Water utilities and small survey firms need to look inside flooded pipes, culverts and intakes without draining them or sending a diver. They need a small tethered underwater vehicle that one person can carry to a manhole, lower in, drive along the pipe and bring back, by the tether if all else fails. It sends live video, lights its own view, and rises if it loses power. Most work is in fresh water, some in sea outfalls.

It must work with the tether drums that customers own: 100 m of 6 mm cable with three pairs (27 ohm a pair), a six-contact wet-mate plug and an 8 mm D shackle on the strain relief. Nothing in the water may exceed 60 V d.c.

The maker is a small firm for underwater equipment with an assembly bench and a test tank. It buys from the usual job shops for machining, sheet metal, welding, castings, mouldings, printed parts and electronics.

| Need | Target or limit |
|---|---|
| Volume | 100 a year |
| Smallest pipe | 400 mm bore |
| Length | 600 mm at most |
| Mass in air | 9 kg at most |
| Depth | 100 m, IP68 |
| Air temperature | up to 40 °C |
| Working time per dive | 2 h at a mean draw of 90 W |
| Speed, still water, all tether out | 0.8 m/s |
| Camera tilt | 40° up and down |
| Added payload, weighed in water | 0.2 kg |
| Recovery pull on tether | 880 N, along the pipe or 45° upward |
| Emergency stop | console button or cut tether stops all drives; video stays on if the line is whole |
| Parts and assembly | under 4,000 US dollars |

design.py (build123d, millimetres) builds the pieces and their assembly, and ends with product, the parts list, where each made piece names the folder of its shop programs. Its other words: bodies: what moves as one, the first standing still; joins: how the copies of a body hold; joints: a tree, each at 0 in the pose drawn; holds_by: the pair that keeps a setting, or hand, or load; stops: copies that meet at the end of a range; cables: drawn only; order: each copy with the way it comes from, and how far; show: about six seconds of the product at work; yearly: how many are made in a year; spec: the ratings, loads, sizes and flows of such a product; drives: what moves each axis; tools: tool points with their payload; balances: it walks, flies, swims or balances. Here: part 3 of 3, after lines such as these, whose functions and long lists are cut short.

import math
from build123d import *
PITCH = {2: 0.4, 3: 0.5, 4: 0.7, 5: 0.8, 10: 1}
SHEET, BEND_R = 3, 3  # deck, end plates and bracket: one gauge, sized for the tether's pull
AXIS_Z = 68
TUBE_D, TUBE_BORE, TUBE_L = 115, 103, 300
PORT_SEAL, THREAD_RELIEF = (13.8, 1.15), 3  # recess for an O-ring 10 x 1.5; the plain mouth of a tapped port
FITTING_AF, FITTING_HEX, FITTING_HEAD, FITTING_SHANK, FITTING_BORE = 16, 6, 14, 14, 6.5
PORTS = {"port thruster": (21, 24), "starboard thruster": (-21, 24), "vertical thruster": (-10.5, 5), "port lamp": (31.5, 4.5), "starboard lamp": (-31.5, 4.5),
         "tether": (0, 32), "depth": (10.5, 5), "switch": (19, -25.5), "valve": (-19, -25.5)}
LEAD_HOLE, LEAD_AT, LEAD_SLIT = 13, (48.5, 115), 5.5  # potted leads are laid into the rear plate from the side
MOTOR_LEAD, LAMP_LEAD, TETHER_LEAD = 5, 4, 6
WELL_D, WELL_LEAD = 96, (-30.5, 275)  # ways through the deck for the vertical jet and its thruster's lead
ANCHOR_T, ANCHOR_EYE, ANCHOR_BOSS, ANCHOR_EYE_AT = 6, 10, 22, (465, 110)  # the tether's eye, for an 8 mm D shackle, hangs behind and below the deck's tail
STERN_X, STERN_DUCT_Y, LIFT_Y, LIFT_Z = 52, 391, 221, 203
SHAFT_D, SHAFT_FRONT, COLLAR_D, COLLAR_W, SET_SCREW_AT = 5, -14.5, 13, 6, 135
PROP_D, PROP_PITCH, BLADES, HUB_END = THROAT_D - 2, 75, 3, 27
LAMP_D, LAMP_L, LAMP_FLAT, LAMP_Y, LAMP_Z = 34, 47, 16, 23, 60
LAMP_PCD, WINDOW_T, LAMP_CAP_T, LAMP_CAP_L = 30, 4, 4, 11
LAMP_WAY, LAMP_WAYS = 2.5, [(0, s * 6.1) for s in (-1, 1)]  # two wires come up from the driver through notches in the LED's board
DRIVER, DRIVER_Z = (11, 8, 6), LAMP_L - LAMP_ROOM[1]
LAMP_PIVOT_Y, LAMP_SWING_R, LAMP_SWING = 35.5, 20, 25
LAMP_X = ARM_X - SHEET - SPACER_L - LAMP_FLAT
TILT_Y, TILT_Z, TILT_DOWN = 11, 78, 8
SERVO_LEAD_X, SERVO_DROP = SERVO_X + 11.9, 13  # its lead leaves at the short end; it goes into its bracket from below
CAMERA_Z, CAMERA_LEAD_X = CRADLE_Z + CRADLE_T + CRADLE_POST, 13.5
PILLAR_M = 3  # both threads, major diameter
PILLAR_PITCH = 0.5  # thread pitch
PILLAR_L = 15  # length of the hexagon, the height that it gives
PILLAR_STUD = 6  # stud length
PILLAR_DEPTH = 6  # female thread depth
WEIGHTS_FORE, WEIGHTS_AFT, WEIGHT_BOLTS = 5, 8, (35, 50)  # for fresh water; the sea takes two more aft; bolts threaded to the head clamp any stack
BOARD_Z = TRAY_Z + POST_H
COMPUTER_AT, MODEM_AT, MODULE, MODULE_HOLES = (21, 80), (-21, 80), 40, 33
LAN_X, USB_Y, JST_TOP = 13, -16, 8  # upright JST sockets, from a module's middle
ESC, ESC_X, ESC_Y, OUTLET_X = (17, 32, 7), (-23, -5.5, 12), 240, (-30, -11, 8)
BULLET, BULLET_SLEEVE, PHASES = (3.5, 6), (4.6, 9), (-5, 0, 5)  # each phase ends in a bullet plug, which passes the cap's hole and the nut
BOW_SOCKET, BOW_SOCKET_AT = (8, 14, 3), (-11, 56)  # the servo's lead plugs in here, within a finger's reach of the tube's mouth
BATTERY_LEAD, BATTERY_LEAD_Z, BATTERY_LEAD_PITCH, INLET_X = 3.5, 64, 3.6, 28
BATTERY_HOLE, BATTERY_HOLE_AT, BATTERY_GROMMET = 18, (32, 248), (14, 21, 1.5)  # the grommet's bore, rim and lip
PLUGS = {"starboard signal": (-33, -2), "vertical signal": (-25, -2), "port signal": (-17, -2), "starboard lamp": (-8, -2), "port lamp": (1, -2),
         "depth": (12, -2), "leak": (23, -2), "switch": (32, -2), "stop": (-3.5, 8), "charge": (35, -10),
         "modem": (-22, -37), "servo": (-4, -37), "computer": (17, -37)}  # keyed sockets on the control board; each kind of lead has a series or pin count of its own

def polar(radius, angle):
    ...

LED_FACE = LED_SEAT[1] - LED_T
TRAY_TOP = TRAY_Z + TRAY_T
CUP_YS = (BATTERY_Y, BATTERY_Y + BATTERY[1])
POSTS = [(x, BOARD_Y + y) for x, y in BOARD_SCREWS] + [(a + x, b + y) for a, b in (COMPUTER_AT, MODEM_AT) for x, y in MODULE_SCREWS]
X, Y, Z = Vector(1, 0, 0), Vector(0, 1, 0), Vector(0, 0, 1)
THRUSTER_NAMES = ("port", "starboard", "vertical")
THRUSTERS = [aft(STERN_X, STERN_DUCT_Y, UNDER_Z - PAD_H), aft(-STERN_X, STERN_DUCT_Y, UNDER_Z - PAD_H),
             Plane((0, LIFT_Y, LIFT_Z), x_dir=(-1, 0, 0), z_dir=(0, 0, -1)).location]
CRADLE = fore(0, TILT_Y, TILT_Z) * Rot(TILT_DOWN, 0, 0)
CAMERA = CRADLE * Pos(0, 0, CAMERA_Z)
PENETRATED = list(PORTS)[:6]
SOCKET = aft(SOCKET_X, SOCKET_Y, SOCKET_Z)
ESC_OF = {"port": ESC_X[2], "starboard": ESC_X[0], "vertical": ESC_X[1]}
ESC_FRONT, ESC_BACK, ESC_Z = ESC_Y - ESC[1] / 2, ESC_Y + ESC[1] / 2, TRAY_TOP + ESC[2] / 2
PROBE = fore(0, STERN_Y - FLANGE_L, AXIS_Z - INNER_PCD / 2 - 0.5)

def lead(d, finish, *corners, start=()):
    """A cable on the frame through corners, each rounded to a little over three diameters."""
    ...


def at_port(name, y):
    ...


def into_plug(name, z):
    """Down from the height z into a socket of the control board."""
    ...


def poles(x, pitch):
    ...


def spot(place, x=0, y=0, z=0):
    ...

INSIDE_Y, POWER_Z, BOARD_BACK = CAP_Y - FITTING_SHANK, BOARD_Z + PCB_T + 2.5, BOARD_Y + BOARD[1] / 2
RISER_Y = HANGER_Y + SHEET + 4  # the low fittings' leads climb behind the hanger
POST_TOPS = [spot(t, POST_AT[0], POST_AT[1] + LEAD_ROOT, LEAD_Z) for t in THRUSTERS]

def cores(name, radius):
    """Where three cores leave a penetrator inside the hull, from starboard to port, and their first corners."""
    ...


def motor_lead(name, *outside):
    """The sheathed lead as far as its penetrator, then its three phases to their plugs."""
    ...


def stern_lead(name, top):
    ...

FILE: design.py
def lamp_lead(name, s, hole):
    """Its loop behind the arm is the slack for aiming the lamp. Two wires go on from the driver to the LED's solder joints."""
    tied, over, back = (s * 56.8, 113.3), PLUGS[name][0], LAMP_Y + DRIVER_Z + DRIVER[2]
    cable = lead(LAMP_LEAD, "black rubber", (s * LAMP_X, back, LAMP_Z), (s * LAMP_X, 102, LAMP_Z), (s * 80, 102, 86), (s * 62, 66, 88), (tied[0], 66, tied[1]),
                 (tied[0], 285, tied[1]), (hole[0], 310, hole[1]), (hole[0], 352, hole[1]), at_port(name, 352), at_port(name, INSIDE_Y - 8),
                 (s * 31, 287, 89), (s * 21, 269, 98), (over, 235, 104), *into_plug(name, 104))
    wires = [lead(1, colour, (s * LAMP_X + side, back, LAMP_Z), (s * LAMP_X + side, back + 4, LAMP_Z), (s * LAMP_X, back + 4, LAMP_Z + y), (s * LAMP_X, LAMP_Y + LED_FACE, LAMP_Z + y))
             for (colour, side), (_, y) in zip(poles(0, 7), LAMP_WAYS)]
    for point in cable["through"][:4] + [point for wire in wires for point in wire["through"]]:
        point[0] = name
    return [cable, *wires]


LINE_CORES, STOP_CORES, CHARGE_CORES = cores("tether", 1.5)
LAN_ENDS = [(COMPUTER_AT[0] - LAN_X, COMPUTER_AT[1]), (MODEM_AT[0] + LAN_X, MODEM_AT[1])]
USB_AT, MODULE_TOP = (COMPUTER_AT[0], COMPUTER_AT[1] + USB_Y), BOARD_Z + JST_TOP
LIFT_TOP = POST_TOPS[2]
SERVO_LEAD = [(TILT_Y - 6.1, TILT_Z), (TILT_Y - 9.6, TILT_Z), (TILT_Y - 9.6, TILT_Z - 6.9), (29, TILT_Z - 6.9), (38, 76), (47, 90), (52, 116), (98, 116), (98, 109)]  # y and z
SERVO_PLUG_X, SERVO_PLUG_Z, SERVO_PLUG_YS = BOW_SOCKET_AT[0], TRAY_TOP + BOW_SOCKET[2] / 2, [BOW_SOCKET_AT[1] + s * BOW_SOCKET[1] / 2 for s in (-1, 1)]
# Supply rails. Battery, 14.8 V, 40 A: XT60 lead to the control board and its 30 A fuse, which feeds two switched rails.
# Auxiliary 14.8 V, 2 A: a 3 A fuse and a MOSFET that only the sealed switch in the end cap turns on; that circuit stays in the dry hull. It feeds two lamps
# (0.4 A each, low-side MOSFETs), the tether modem (0.2 A) and the low rails, so with the switch off no contact of the tether's socket is live or can start anything.
# 5 V, 2 A, from the board's converter: computer and, through its USB lead, the camera; through a MOSFET, the tilt servo (0.8 A stalled, own potentiometer).
# 3.3 V, 0.1 A: microcontroller, stop loop, current amplifier, inertial sensor, depth sensor (I2C lead), leak probe.
# Thrusters' 14.8 V, 30 A at peak: 0.5 milliohm shunt, main MOSFET, three speed controllers (10 A peak each; XT30 and pulse leads), each with a 3 x 0.75 mm2 lead
# to its stator. The microcontroller reads the shunt and holds their sum to 23 A after a second. The thrusters have no brake or encoder.
# Stop loop: 3 mA through one pair of the tether (27 ohm), the stop button of the pilot's console and a 100 ohm end resistor there. A window comparator lets the main
# MOSFET and the servo's conduct only between 63 and 150 ohm: the button, a cut or flooded line (300 ohm and more in sea water) or a crushed one cuts all four drives,
# and the microcontroller keeps them off until the pilot arms them again. Video, lamps and leak alarm stay on.
# The tether socket's three pairs: the line to the modem, the stop loop, and 16.8 V, 4 A from the charger, which plugs in in the tether's place and reaches the pack,
# with the hull shut, through a 6.3 A fuse and an ideal diode (10 milliohm, 0.16 W). The small plugs' housings are clipped on once their leads are through the cap.
CABLES = [
    *stern_lead("port", POST_TOPS[0]),
    *stern_lead("starboard", POST_TOPS[1]),
    *motor_lead("vertical", LIFT_TOP, (LIFT_TOP.X, 279, LIFT_TOP.Z), (LIFT_TOP.X, 279, 190), (*WELL_LEAD, 150), (*WELL_LEAD, 120.5), (-36, 297, 119), (-46.9, 312, 116.6),
                (-46.9, 358, 116.6), at_port("vertical thruster", 358)),
    *lamp_lead("port lamp", 1, LEAD_AT),
    *lamp_lead("starboard lamp", -1, (-50.3, 113.3)),
    lead(TETHER_LEAD, "black rubber", spot(SOCKET), spot(SOCKET, z=-22), at_port("tether", 352), at_port("tether", INSIDE_Y)),
    lead(2, "yellow PVC", *LINE_CORES, (-3, 250, 105), (-4, 225, 112), (-15, 96, 110), (-15, 96, BOARD_Z + 10)),
    lead(2, "green PVC", *STOP_CORES, (1, 268, 105), (1, 250, 110), (PLUGS["stop"][0], 205, 110), *into_plug("stop", 110)),
    lead(2.6, "orange PVC", *CHARGE_CORES, (8, 268, 104), (13, 240, 110), (20, 200, 111), (20, 165, 111), *into_plug("charge", 101)),

    *[lead(BATTERY_LEAD, colour, (x, CUP_YS[1], BATTERY_LEAD_Z), (x, BATTERY_HOLE_AT[1], BATTERY_LEAD_Z), (x, BATTERY_HOLE_AT[1], POWER_Z + 1), (x, BATTERY_HOLE_AT[1] - 14, POWER_Z + 1),
           (pin, BOARD_BACK + 22, POWER_Z + 1), (pin, BOARD_BACK - 3, POWER_Z + 1))
      for (colour, x), (_, pin) in zip(poles(BATTERY_HOLE_AT[0], BATTERY_LEAD_PITCH), poles(INLET_X, 7.2))],
    *[lead(2.5, colour, (x, ESC_FRONT, ESC_Z), (x, ESC_FRONT - 4, ESC_Z), (x + outlet - middle, ESC_FRONT - 14, POWER_Z), (x + outlet - middle, BOARD_BACK - 3, POWER_Z))
      for middle, outlet in zip(ESC_X, OUTLET_X) for colour, x in poles(middle, 5)],
    *[lead(1.5, "white PVC", (x - 5, ESC_FRONT + 4, TRAY_TOP + ESC[2]), (x - 5, ESC_FRONT + 4, 101), *into_plug(name + " signal", 101)) for name, x in ESC_OF.items()],
    lead(2, "grey PVC", at_port("depth", INSIDE_Y), at_port("depth", 300), (7, 288, 94), (7, 255, 94), (11, 215, 103), *into_plug("depth", 103)),
    lead(2, "red PVC", at_port("switch", INSIDE_Y), at_port("switch", 298), (24, RISER_Y, 60), (24, RISER_Y, 86), (24, 250, 93), (32, 215, 100), *into_plug("switch", 100)),
    lead(1.5, "blue PVC", spot(PROBE, z=3), (0, RISER_Y, PROBE.position.Z), (3.5, RISER_Y, 50), (3.5, RISER_Y, 89), (17, 235, 96), (19, 205, 104), *into_plug("leak", 104)),
    lead(2.2, "red PVC", (-28, 96, BOARD_Z + 10), (-28, 96, 101), *into_plug("modem", 101)),
    lead(2, "black PVC", (17, 96.5, BOARD_Z + 8), (17, 96.5, 101), *into_plug("computer", 101)),
    lead(2, "blue PVC", (*LAN_ENDS[0], MODULE_TOP), (*LAN_ENDS[0], 102), (*LAN_ENDS[1], 102), (*LAN_ENDS[1], MODULE_TOP)),
    lead(2.2, "black PVC", (SERVO_PLUG_X, SERVO_PLUG_YS[1], SERVO_PLUG_Z), (SERVO_PLUG_X, 105, SERVO_PLUG_Z), (-8, 105, 99), *into_plug("servo", 99)),
    # The servo's and the camera's leads each have a loop, so that the bow comes out far enough to unplug them.
    *[lead(1.1, colour, *[(SERVO_LEAD_X + side, *p) for p in SERVO_LEAD], *[(SERVO_PLUG_X + side, *p) for p in ((43, 106), (43, SERVO_PLUG_Z), (SERVO_PLUG_YS[0], SERVO_PLUG_Z))])
      for colour, side in (("orange PVC", -1.2), ("red PVC", 0), ("brown PVC", 1.2))],
    lead(1.6, "black PVC", (22, 26, 75), (23, 38, 78), (20, 51, 80), (-25, 51, 80), (-25, 54, 102), (USB_AT[0] - 8, 54, 102), (*USB_AT, 102), (*USB_AT, MODULE_TOP),
         start=[["camera", list(spot(CAMERA, CAMERA_LEAD_X, 0, -2)), list(spot(CAMERA, 0, 0, -1) - spot(CAMERA))], ["camera", list(spot(CRADLE, CAMERA_LEAD_X, 0, 7)), list(spot(CAMERA, 0, 0, -1) - spot(CAMERA))]]),
]


# ================================================================ product
def copies(name, count, group=0):
    """The names of the group-th set of count copies."""
    return [f"{name}-{group * count + k + 1}" for k in range(count)]


def put(names, way=None, travel=30, **more):
    step = {"put": [names] if isinstance(names, str) else names, **more}
    return step if way is None else {**step, "from": [round(v, 4) for v in way], "travel": travel}


def toward(place, x=0, y=0, z=1):
    return spot(place, x, y, z) - spot(place)


PROPELLERS = ("Right propeller-1", "Left propeller-1", "Right propeller-2")


def thruster_steps(k):
    t, n, name = THRUSTERS[k], k + 1, THRUSTER_NAMES[k]
    back, front = toward(t), toward(t, z=-1)
    return [
        {"group": f"{name} rotor", "steps": [put(f"Rotor base-{n}"), put(f"Propeller shaft-{n}", back, 45), put(f"Magnet ring-{n}", front, 45)]},
        {"group": f"{name} duct", "steps": [put(f"Duct-{n}"), put(copies("Pad insert", 4, k), toward(t, 0, 1, 0), 10)]},
        {"group": f"{name} thruster", "steps": [
            put(f"Motor base-{n}"), put(copies("Nose insert", 2, k), front, 12), put(f"Shaft bush-{2 * k + 1}", front, 18), put(f"Shaft bush-{2 * k + 2}", back, 10),
            put([f"Stator-{n}", f"Stator windings-{n}"], back, 40), put(f"@{name} rotor", back, 45), put(f"Shaft collar-{n}", front, 20),
            put(f"Collar screw, thread lock-{n}", toward(t, *polar(1, SET_SCREW_AT), 0), 25), put(PROPELLERS[k], back, 35), put(copies("Hub screw, thread lock", 2, k), back, 12),
            put(f"Nose cone-{n}", front, 15), put(copies("Nose screw, thread lock", 2, k), front, 35), put(f"@{name} duct", back, 40),
            *[put(screw, toward(t, *polar(1, 90 * i), 0), 16) for i, screw in enumerate(copies("Arm screw", 4, k))]]}]


def potted(name, number, potting):
    """A penetrator is potted on its lead before either is fitted."""
    return {"group": f"{name} penetrator", "steps": [put(f"Penetrator-{number}"), put(potting, in_place="poured")]}


def way_to(name):
    """A penetrator comes up between the stern thrusters' noses; those of the lamps come from below and outside."""
    if "lamp" in name:
        return [[0, FITTING_SHANK + SHEET + 1, 0], [math.copysign(TUBE_D, PORTS[name][0]), 0, -TUBE_D]]
    return [[0, 35, 0], [0, 0, -TUBE_D]]


def lamp_steps(k):
    """The loose cap is turned onto the potted penetrator, so the lead isn't twisted; then the lead is soldered to the driver, and the driver's wires to the LED."""
    n = k + 1
    return [
        potted(f"lamp {n}", len(PENETRATED) + n, f"Lamp lead potting-{n + 2}"),
        {"group": f"lamp cap {n}", "steps": [put(f"@lamp {n} penetrator"), put(f"Fitting O-ring-{len(PORTS) + n}", -Y, 18), put(f"Lamp cap-{n}", -Y, 20)]},
        {"group": f"lamp {n}", "steps": [
            put(f"Lamp body-{n}"), put(f"LED driver-{n}", Y, 30), put(f"Lamp O-ring-{2 * k + 2}", Y, 6), put(f"@lamp cap {n}", Y, 16), put(copies("Lamp cap screw", 4, k), Y, 12),
            put(f"LED module-{n}", -Y, 12), put(f"Reflector-{n}", -Y, 12), put(f"Lamp O-ring-{2 * k + 1}", -Y, 6), put(f"Lamp window-{n}", -Y, 10),
            put(copies("Window washer", 4, k), -Y, 5), put(copies("Window screw", 4, k), -Y, 12)]}]


def lamp_copies(k):
    """All that swings with one lamp."""
    counts = {"Lamp body": 1, "LED module": 1, "LED driver": 1, "Reflector": 1, "Lamp O-ring": 2, "Lamp window": 1, "Window washer": 4, "Window screw": 4, "Lamp cap": 1,
              "Lamp cap screw": 4, "Lamp spacer": 2, "Lamp screw, nylon patch": 2}
    return [*[copy for name, count in counts.items() for copy in copies(name, count, k)],
            f"Fitting O-ring-{len(PORTS) + k + 1}", f"Penetrator-{len(PENETRATED) + k + 1}", f"Lamp lead potting-{k + 3}"]


SIDES, SLOT_SCREWS = ("port", "starboard"), ("Lamp screw, nylon patch-2", "Lamp screw, nylon patch-4")
SIGHT = toward(CRADLE)
POTTINGS = [*copies("Thruster lead potting", 3), *copies("Lamp lead potting", 2), "Tether lead potting-1", *copies("Lamp lead potting", 2, 1)]  # in the penetrators' order
PORT_RINGS, PORT_NUTS = copies("Fitting O-ring", len(PORTS)), copies("Fitting nut", len(PORTS))
FORE_WEIGHTS, AFT_WEIGHTS = copies("Trim weight", WEIGHTS_FORE), copies("Trim weight", WEIGHTS_FORE + WEIGHTS_AFT)[WEIGHTS_FORE:]
ORDER = [
    *[potted(name, k + 1, POTTINGS[k]) for k, name in enumerate(PENETRATED)],
    *[step for k in range(3) for step in thruster_steps(k)],
    *[step for k in range(2) for step in lamp_steps(k)],
    {"group": "camera", "steps": [
        put("Servo bracket-1"), put(copies("Foot insert", 2), Y, 10), put("Pivot insert-1", X, 10),
        put(["Tilt servo-1", "Tilt servo output-1"], path=[[0, 0, -SERVO_DROP], [-35, 0, 0]]), put(copies("Servo screw", 2), -X, 15),
        put("Servo horn-1", -X, 10), put("Camera cradle-1", SIGHT, 30), put("Pivot spacer-1", X, 15), put("Pivot screw, thread lock-1", X, 18), put("Horn screw, thread lock-1", -X, 12),
        put(["Camera-1", "Camera lens-1", "Camera socket-1"], SIGHT, 12), put(copies("Camera screw", 4), SIGHT, 20), put("Camera plate-1", Y, 10), put(copies("Foot screw", 2), Y, 12)]},
    {"group": "bow", "steps": [
        put("Seal flange-1"), put(copies("Radial O-ring", 2), in_place="opened"), put("@camera", Y, 70), put(copies("Camera plate screw", 4), Y, 12),
        put("Face O-ring-1", -Y, 40), put("Dome-1", -Y, 45), put("Front plate-1", -Y, 65), put(copies("Hull screw", 6), -Y, 20)]},
    *[{"group": f"cup {k + 1}", "steps": [put(f"Battery cup-{k + 1}"), put(copies("Cup insert", 2, k), Z, 8)]} for k in range(2)],
    {"group": "battery", "steps": [put("Battery-1"), put("@cup 1", -Y, 22), put("@cup 2", Y, 22), put("Battery lead tie-1", in_place="tied")]},
    {"group": "fore disc", "steps": [put("Tray disc-1"), *[put(weight, Y, 15) for weight in FORE_WEIGHTS], put(copies("Fore weight bolt", 2), -Y, 60), put(copies("Weight nut", 2), Y, 15)]},
    {"group": "tray", "steps": [
        put("Tray-1"), put(copies("Board standoff", len(POSTS)), -Z, 15), put(copies("Tray nut", 2), Y, 5),
        put("Battery pad-1", -Z, 20), put("@battery", -Z, 50), put(copies("Cup screw", 4), Z, 15), put("Tray grommet-1", Z, 10),
        put(copies("Speed controller", 3) + ["Servo socket-1"], Z, 12),
        put(["Control board-1", "Computer-1", "Tether modem-1"], Z, 12), put(copies("Board screw", len(POSTS)), Z, 22),
        put("@fore disc", -Y, 40), put(copies("Disc screw", 2), -Y, 15)]},
    {"group": "hanger", "steps": [
        put("Tray hanger-1"), put(copies("Tray nut", 2, 1), -X, 5), put(copies("Tray nut", 2, 2), X, 5), *[put(weight, -Y, 15) for weight in AFT_WEIGHTS],
        put(copies("Aft weight bolt", 2), Y, 65), put(copies("Weight nut", 2, 1), -Y, 20)]},
    {"group": "cap", "steps": [
        put("End cap-1"), put(PORT_RINGS, Y, 6), put(["Depth sensor-1", "Power switch-1", "Relief valve-1"], Y, 20), put(PORT_NUTS[len(PENETRATED):], -Y, 12)]},
    {"group": "stern", "steps": [
        put("Seal flange-2"), put(copies("Radial O-ring", 2, 1), in_place="opened"), put("Leak probe-1", -Y, 8), put(copies("Tray standoff", 4), -Y, 12),
        put("Face O-ring-2", Y, 8), put("@cap", Y, 20), put("Rear plate-1", Y, 45), put(copies("Hull screw", 10)[6:], Y, 20)]},
    *[{"group": f"float {k + 1}", "steps": [put(f"Float-{k + 1}"), put(copies("Float insert", 4, k), -Z, 25)]} for k in range(2)],
    {"group": "rear float", "steps": [put("@float 2"), put("Float sole-1", -Z, 10), put(copies("Float spacer", 6), -Z, 8), put(copies("Float screw", 2, 3), -Z, 20)]},
    {"group": "bracket", "steps": [put("Thruster bracket-1"), put(copies("Bracket nut", 2), -Z, 6)]},
    {"group": "deck", "steps": [
        put("Deck-1"), put(copies("Deck nut", 2), Y, 6), put(copies("Deck nut", 2, 1), Z, 6),
        put("@bracket", -Z, 75), put(copies("Bracket screw, thread lock", 2), Z, 12), put("@vertical thruster", Z, 90), put(copies("Pad screw, nylon patch", 4, 2), Y, 25),
        put("@port thruster", -Z, 30), put("@starboard thruster", -Z, 30), put(copies("Pad screw, nylon patch", 8), Z, 12),
        put("Grommet-3", in_place="opened"), put(copies("Cable tie", 2, 1), in_place="tied"),
        put("@float 1", Z, 125), put(copies("Float screw", 4), -Z, 110),
        put("@lamp 1", -Z, 45), put("@lamp 2", -Z, 45), put(copies("Lamp spacer", 4), -Z, 30), put(copies("Lamp screw, nylon patch", 2), X, 15), put(copies("Lamp screw, nylon patch", 2, 1), -X, 15)]},
    # Thrusters and lamps come with their leads and penetrators. Those of the lamps and the vertical thruster are laid into the slits of deck and rear plate;
    # with cap and rear plate already on, each penetrator goes in from aft and is nutted from the open front.
    put("@stern"), put("@deck", Z, 140), put(copies("Deck screw", 2, 1), -Z, 130), put(copies("Grommet", 2), in_place="opened"),
    *[step for name, nut in zip(PENETRATED, PORT_NUTS) for step in (put(f"@{name} penetrator", path=way_to(name)), put(nut, -Y, 25))], put(copies("Cable tie", 2), in_place="tied"),
    put("Tether anchor-1", Y, 150), put("Anchor foot screw-1", Y, 30), put("Anchor foot screw-2", path=[[0, 22, 0], [TUBE_D, 0, 0]]), put(copies("Anchor screw, thread lock", 4), Z, 15),
    put("Tether socket-1", Y, 60), put(copies("Socket tie", 2), in_place="tied"), put("@rear float", Z, 125), put(copies("Float screw", 2, 2), -Z, 130),
    put("@hanger", -Y, 290), put(copies("Hanger screw", 4), -Y, 60), put("@tray", -Y, 280), put(copies("Tray screw", 2), X, 15), put(copies("Tray screw", 2, 1), -X, 15),
    put(copies("Phase plug", 9), path=[[0, BULLET[1] + 1, 0], [0, 0, 12], [0, -10, 0], [TUBE_D, 0, 0]]),
    # For a fuse, a trim weight or a new pack: with the valve's stem and two screws out, bow and tube are levered off forward at the collars' notches.
    put("Hull tube-1", -Y, 330), put("@bow", -Y, 50), put(copies("Deck screw", 2), -Y, 12),
]


def made(name, material, finish, **more):
    return {name: {"folder": name.lower().replace(" ", "_"), "material": material, "finish": finish, **more}}


def unit(name, sold_as, material, finish, grams, **more):
    return {name: {"bought": sold_as, "material": material, "finish": finish, "grams": grams, **more}}


def standard(sold_as, *names, material="stainless steel 316", finish="stainless steel"):
    return {name: {"bought": sold_as, "material": material, "finish": finish} for name in names}


def thread(male, m, z0, z1):
    return {"male": male, "d": m, "pitch": PITCH[m], "from": [0, 0, z0], "to": [0, 0, z1]}


SHEET_ALLOY, BAR_ALLOY, STAINLESS, BLACK = "aluminium 5052-H32", "aluminium 6061-T6", "stainless steel 316", "black anodised"
M10_SHANK = [thread(True, 10, -2, -FITTING_SHANK)]
MOTOR = "frameless outer-rotor brushless motor 2814, 14.8 V, 260 KV, 0.2 N m, potted"
SERVO_NAME = "hobby servo micro 13 g, metal gears, potentiometer, 0.18 N m"
SPACER_NAME, POTTING_NAME = "aluminium round spacer M3 x 3, plain, outside 6", "two-part marine epoxy for sealing cables"
TIE_NAME = "cable tie 2.5 x 100, nylon, 80 N"
CAMERA_NAME = "USB board camera 1080p, 32 x 32, M12 lens, 5 V 1 W"

product = {
    "name": "Pipe inspection underwater ROV",
    "yearly": 100,
    "pieces": {
        **made("Deck", SHEET_ALLOY, BLACK), **made("Front plate", SHEET_ALLOY, BLACK), **made("Rear plate", SHEET_ALLOY, BLACK),
        **made("Thruster bracket", SHEET_ALLOY, BLACK), **made("Float sole", SHEET_ALLOY, BLACK), **made("Tether anchor", SHEET_ALLOY, BLACK),
        **made("Float", "foam", "#f2b426 plastic"),
        **made("Float insert", STAINLESS, "stainless steel"),
        **made("Hull tube", BAR_ALLOY, BLACK), **made("Seal flange", BAR_ALLOY, BLACK), **made("End cap", BAR_ALLOY, BLACK), **made("Dome", "PC", "clear"),
        **made("Duct", "PC", "black plastic"), **made("Motor base", "PA12", "black plastic"), **made("Nose cone", "PA12", "black plastic"),
        **made("Right propeller", "PA12", "#f2b426 plastic"), **made("Left propeller", "PA12", "#f2b426 plastic"),
        **made("Rotor base", BAR_ALLOY, BLACK), **made("Propeller shaft", STAINLESS, "stainless steel"), **made("Shaft collar", STAINLESS, "stainless steel"),
        **made("Lamp body", BAR_ALLOY, BLACK), **made("Lamp cap", BAR_ALLOY, BLACK, threads=[thread(False, 10, -THREAD_RELIEF, -LAMP_CAP_L)]),
        **made("Lamp window", "PC", "clear"), **made("Reflector", BAR_ALLOY, "polished aluminium"),
        **made("Camera plate", SHEET_ALLOY, "aluminium"), **made("Servo bracket", "PA12", "black plastic"), **made("Camera cradle", "PA12", "black plastic"),
        **made("Tray", SHEET_ALLOY, "aluminium"), **made("Tray hanger", SHEET_ALLOY, "aluminium"),
        **made("Tray disc", "acetal (POM)", "black plastic"), **made("Battery cup", "PA12", "black plastic"),
        **made("Battery pad", "foam", "black rubber"),  # soft self-adhesive EPDM sponge
        **made("Trim weight", STAINLESS, "stainless steel"), **made("Control board", "FR4", "green"),
        **unit("Stator", MOTOR, "laminated silicon steel in epoxy", "dark green paint", 31),
        **unit("Stator windings", MOTOR, "copper, potted", "copper", 24),
        **unit("Magnet ring", MOTOR, "steel ring with neodymium magnets, epoxy coated", "black paint", 43),
        **unit("Shaft bush", "flanged plain bush 5 x 7 x 5, flange 11, plastic", "filled acetal with solid lubricant", "dark grey plastic", 0.22),  # the grade that doesn't swell in water
        **unit("LED module", "white power LED 12 V 6 W on a 16 mm aluminium board with two wire notches", "aluminium", "#e8d98a plastic", 1.3),
        **unit("LED driver", "potted constant-current step-down driver 12 to 24 V, 0.45 A, dimmed by a pulsed supply", "FR4 in epoxy", "black plastic", 1),
        **unit("Tilt servo", SERVO_NAME, "pa6, glass-filled", "black plastic", 12.7),
        **unit("Tilt servo output", SERVO_NAME, "brass", "brass", 0.7, threads=[thread(False, 2, 13.8, 9.8)]),
        **unit("Servo horn", "single-arm horn, 11 mm reach, 21-tooth spline", "pom", "black plastic", 0.3),
        **unit("Camera", CAMERA_NAME, "FR4", "black", 6), **unit("Camera lens", CAMERA_NAME, "glass and plastic", "black plastic", 5), **unit("Camera socket", CAMERA_NAME, "PA6", "white plastic", 0.4),
        **unit("Battery", "lithium-ion battery pack 4S4P 14.8 V 14 Ah, 40 A, with balancing protection board and thermistor", "18650 cells in PVC sleeve", "blue plastic", 810),
        **unit("Speed controller", "reversible sensorless brushless speed controller 7 to 26 V 20 A", "FR4 on an aluminium heat spreader", "blue plastic", 16),
        **unit("Phase plug", "bullet plug 3.5 mm, 35 A, gold-plated, in a coloured sleeve", "brass", "black plastic", 0.7),
        **unit("Computer", "single-board computer 40 x 40, Ethernet and USB on upright JST sockets, 5 V 2 W", "FR4", "green", 19),
        **unit("Tether modem", "two-wire Ethernet tether modem 40 x 40, upright JST sockets, 7 to 28 V 2 W", "FR4", "green", 18),
        **unit("Servo socket", "three-pin keyed socket of a servo extension lead", "PA6", "black plastic", 0.4),
        **unit("Leak probe", "leak sensor probe with sponge tip, self-adhesive", "FR4", "blue plastic", 0.5),
        **unit("Depth sensor", "pressure and temperature sensor 30 bar, I2C, M10 bulkhead", "anodised aluminium", "red anodised", 9, threads=M10_SHANK),
        **unit("Power switch", "sealed rotary power switch 1 A, M10 bulkhead", "anodised aluminium", "red anodised", 14, threads=M10_SHANK),
        **unit("Relief valve", "pressure relief valve 0.7 bar with vacuum test port, M10 bulkhead", "anodised aluminium", "red anodised", 12, threads=M10_SHANK),
        **unit("Penetrator", "potted cable penetrator M10 x 1, 16 across flats, for cables to 6 mm", "anodised aluminium", BLACK, 6.6, threads=M10_SHANK),
        **unit("Tether socket", "wet-mate in-line socket, 6 contacts of 5 A, moulded on its lead, with locking sleeve and blanking cap", "neoprene and acetal", "black rubber", 24),
        **unit("Tray standoff", f"male-female hexagon standoff M3 x {PILLAR_L} + 6, 5.5 across flats, brass", "brass", "brass", 3.3,
               threads=[thread(True, PILLAR_M, -1.5 * PILLAR_PITCH, -PILLAR_STUD), thread(False, PILLAR_M, PILLAR_L, PILLAR_L - PILLAR_DEPTH)]),
        **unit("Float spacer", "aluminium round spacer M4 x 2, plain, outside 12", "anodised aluminium", "aluminium", 0.5),
        **unit("Lamp spacer", SPACER_NAME, "anodised aluminium", BLACK, 0.2), **unit("Pivot spacer", SPACER_NAME, "anodised aluminium", BLACK, 0.2),
        **unit("Grommet", "open grommet for a 13 mm hole in 3 mm sheet, bore 10, slit", "rubber EPDM", "black rubber", 0.7),
        **unit("Tray grommet", "open grommet for an 18 mm hole in 1.5 mm sheet, bore 14, slit", "rubber EPDM", "black rubber", 1),
        **unit("Thruster lead potting", POTTING_NAME, "epoxy resin", "black plastic", 0.8), **unit("Lamp lead potting", POTTING_NAME, "epoxy resin", "black plastic", 1),
        **unit("Tether lead potting", POTTING_NAME, "epoxy resin", "black plastic", 0.5),
        **unit("Cable tie", TIE_NAME, "PA6", "black plastic", 0.2, flexible=True), **unit("Battery lead tie", TIE_NAME, "PA6", "black plastic", 0.2, flexible=True),
        **unit("Socket tie", "cable tie 4.8 x 200, nylon, 220 N", "PA6", "black plastic", 0.7, flexible=True),
        **standard("ORING 99.5x3", "Radial O-ring", material="rubber NBR", finish="black rubber"),
        **standard("ORING 97x2", "Face O-ring", material="rubber NBR", finish="black rubber"),
        **standard("ORING 22x1.5", "Lamp O-ring", material="rubber NBR", finish="black rubber"),
        **standard("ORING 10x1.5", "Fitting O-ring", material="rubber NBR", finish="black rubber"),
        # Wet stainless screws in aluminium go in with thread lock or with an insulating jointing compound, which keeps the water out of the bare threads.
        # Thread lock cracks polycarbonate, so dome, windows and ducts take the compound. Pad and lamp screws, which are slackened often, have a nylon patch.
        **standard("ISO4762 M3x12", "Hull screw", "Nose screw, thread lock"), **standard("ISO4762 M3x8", "Deck screw"), **standard("ISO4762 M3x20", "Anchor foot screw"),
        **standard("ISO4762 M2x8", "Window screw", "Lamp cap screw"), **standard("ISO7089 M2", "Window washer"),  # 0.08 N m closes a lamp's seal
        **standard("ISO4762 M2x6", "Horn screw, thread lock"),
        **standard("ISO7380 M3x6", "Hub screw, thread lock", "Camera plate screw", "Foot screw", "Cup screw", "Board screw", "Pivot screw, thread lock"),
        **standard("ISO7380 M3x8", "Bracket screw, thread lock", "Pad screw, nylon patch", "Tray screw", "Hanger screw"),
        **standard("ISO7380 M3x10", "Lamp screw, nylon patch", "Anchor screw, thread lock", "Disc screw"), **standard("ISO7380 M4x12", "Float screw"),
        **standard(f"ISO4017 M5x{WEIGHT_BOLTS[0]}", "Fore weight bolt"), **standard(f"ISO4017 M5x{WEIGHT_BOLTS[1]}", "Aft weight bolt"),
        **standard("TAPPING 2.2x9.5", "Arm screw"), **standard("TAPPING 2.2x6.5", "Camera screw"), **standard("TAPPING 2x8", "Servo screw"),
        **standard("ISO4026 M3x4", "Collar screw, thread lock"), **standard("ISO7040 M5", "Weight nut"), **standard("ISO4035 M10x1", "Fitting nut"),
        **standard("CLINCH M3", "Deck nut", "Bracket nut", "Tray nut"), **standard("STANDOFF M3x8", "Board standoff"),
        **standard("INSERT M3x4", "Pad insert", "Nose insert"), **standard("INSERT M3x4", "Foot insert", "Pivot insert", "Cup insert", material="brass", finish="brass"),
    },
    "bodies": {
        "frame": ["Hull tube-1"],
        **{f"{name} propeller": [PROPELLERS[k], *[f"{piece}-{k + 1}" for piece in ("Rotor base", "Magnet ring", "Propeller shaft", "Shaft collar", "Collar screw, thread lock")],
                                 *copies("Hub screw, thread lock", 2, k)]
           for k, name in enumerate(THRUSTER_NAMES)},
        "camera": ["Camera cradle-1", "Tilt servo output-1", "Servo horn-1", "Horn screw, thread lock-1", "Camera-1", "Camera lens-1", "Camera socket-1", *copies("Camera screw", 4)],
        **{f"{side} lamp": lamp_copies(k) for k, side in enumerate(SIDES)},
    },
    "joins": [
        # "press": the inserts are knurled and set hot, nuts and standoffs clinch, the horn sits on a spline under its screw, and bullet plugs spring in their sockets
        *[[small, big, "press"] for big, smalls in (("Deck-1", copies("Deck nut", 4)), ("Thruster bracket-1", copies("Bracket nut", 2)),
                                                    ("Tray-1", copies("Tray nut", 2) + copies("Board standoff", len(POSTS))), ("Tray hanger-1", copies("Tray nut", 6)[2:]),
                                                    ("Servo bracket-1", copies("Foot insert", 2) + ["Pivot insert-1"]), ("Tilt servo output-1", ["Servo horn-1"])) for small in smalls],
        *[[small, f"{big}-{k + 1}", "press"] for big, kind, count, sets in (("Duct", "Pad insert", 4, 3), ("Motor base", "Nose insert", 2, 3), ("Motor base", "Shaft bush", 2, 3),
                                                                          ("Rotor base", "Propeller shaft", 1, 3), ("Battery cup", "Cup insert", 2, 2), ("Speed controller", "Phase plug", 3, 3))
          for k in range(sets) for small in copies(kind, count, k)],
        *[[small, f"{big}-{k + 1}", "glue"] for big, kind, count, sets in (("Float", "Float insert", 4, 2), ("Motor base", "Stator", 1, 3), ("Rotor base", "Magnet ring", 1, 3),
                                                                         ("Lamp body", "LED module", 1, 2), ("Lamp body", "LED driver", 1, 2), ("Tray", "Speed controller", 3, 1),
                                                                         ("Float sole", "Float spacer", 6, 1))
          for k in range(sets) for small in copies(kind, count, k)],
        *[[potting, body, "glue"] for potting, body in zip(POTTINGS, copies("Penetrator", len(POTTINGS)))],
        ["Battery pad-1", "Tray-1", "glue"], ["Servo socket-1", "Tray-1", "glue"], ["Leak probe-1", "Seal flange-2", "glue"],
        ["Camera socket-1", "Camera-1", "solder"], ["Camera lens-1", "Camera-1", "glue"],
        *[[tie, "Deck-1", "tie"] for tie in copies("Cable tie", 4)], ["Battery lead tie-1", "Battery cup-2", "tie"],
        *[[tie, held, "tie"] for tie in copies("Socket tie", 2) for held in ("Tether anchor-1", "Tether socket-1")],
    ],
    "joints": [
        *[{"name": f"{name} propeller", "type": "hinge", "on": "frame", "moves": f"{name} propeller", "at": list(spot(t)), "axis": list(toward(t))} for name, t in zip(THRUSTER_NAMES, THRUSTERS)],
        {"name": "camera tilt", "type": "hinge", "on": "frame", "moves": "camera", "at": [0, TILT_Y, TILT_Z], "axis": [1, 0, 0], "range": [-45 - TILT_DOWN, 45 - TILT_DOWN]},
        # A lamp is aimed by hand with its two screws slackened.
        *[{"name": f"{side} lamp aim", "type": "hinge", "on": "frame", "moves": f"{side} lamp", "at": [s * LAMP_X, LAMP_PIVOT_Y, LAMP_Z], "axis": [1, 0, 0],
           "range": [-LAMP_SWING, LAMP_SWING], "holds_by": [screw, "Deck-1"]} for side, s, screw in zip(SIDES, (1, -1), SLOT_SCREWS)],
    ],
    "stops": [{"joint": f"{side} lamp aim", "at": end, "between": [screw, "Deck-1"]} for side, screw in zip(SIDES, SLOT_SCREWS) for end in (-LAMP_SWING, LAMP_SWING)],
    "drives": [
        # A thruster gives about 20 N at its rated torque and 30 N at 3000 rpm, its peak.
        *[{"joint": f"{name} propeller", "by": [f"Stator-{k + 1}", f"Magnet ring-{k + 1}"], "rated": 0.2, "peak": 0.35, "speed": 18000} for k, name in enumerate(THRUSTER_NAMES)],
        {"joint": "camera tilt", "by": ["Tilt servo-1", "Tilt servo output-1"], "rated": 0.06, "peak": 0.18, "speed": 300},
    ],
    "tools": [{"on": "Camera lens-1", "at": list(spot(CAMERA, z=16.5)), "payload_kg": 0},
              {"on": "Hull tube-1", "at": [0, LIFT_Y, AXIS_Z - TUBE_D / 2], "payload_kg": 0.2}],  # in water, with trim weights taken out to match
    "balances": True,  # it swims
    "cables": CABLES,
    "order": ORDER,
    "show": [
        {"light": True, "seconds": 0.5},
        {"move": {"vertical propeller": 1080, "camera tilt": 35}, "seconds": 1.5},
        {"move": {"port propeller": -1440, "starboard propeller": 1440, "vertical propeller": 1440, "camera tilt": -50}, "seconds": 2.5, "steady": True},
        {"move": {"port propeller": -2520, "starboard propeller": 360, "camera tilt": 0}, "seconds": 1.5},
    ],
    "spec": {
        "grams": 7700,
        "size": [211, 521, 245], "depth_m": 100, "ip": 68, "rpm": 3000, "volts": 14.8, "watts": 90, "run_hours": 2, "ambient": 40,
        "loads": [*[{"on": "Tether anchor-1", "newtons": 880, "way": [0, *polar(1, rise)], "at": [0, *ANCHOR_EYE_AT]} for rise in (0, 45)],  # along the pipe, and toward a manhole
                  *[{"on": propeller, "newtons": 30, "way": list(toward(t, z=-1)), "at": list(spot(t, z=HUB_END / 2))} for propeller, t in zip(PROPELLERS, THRUSTERS)]],
    },
}
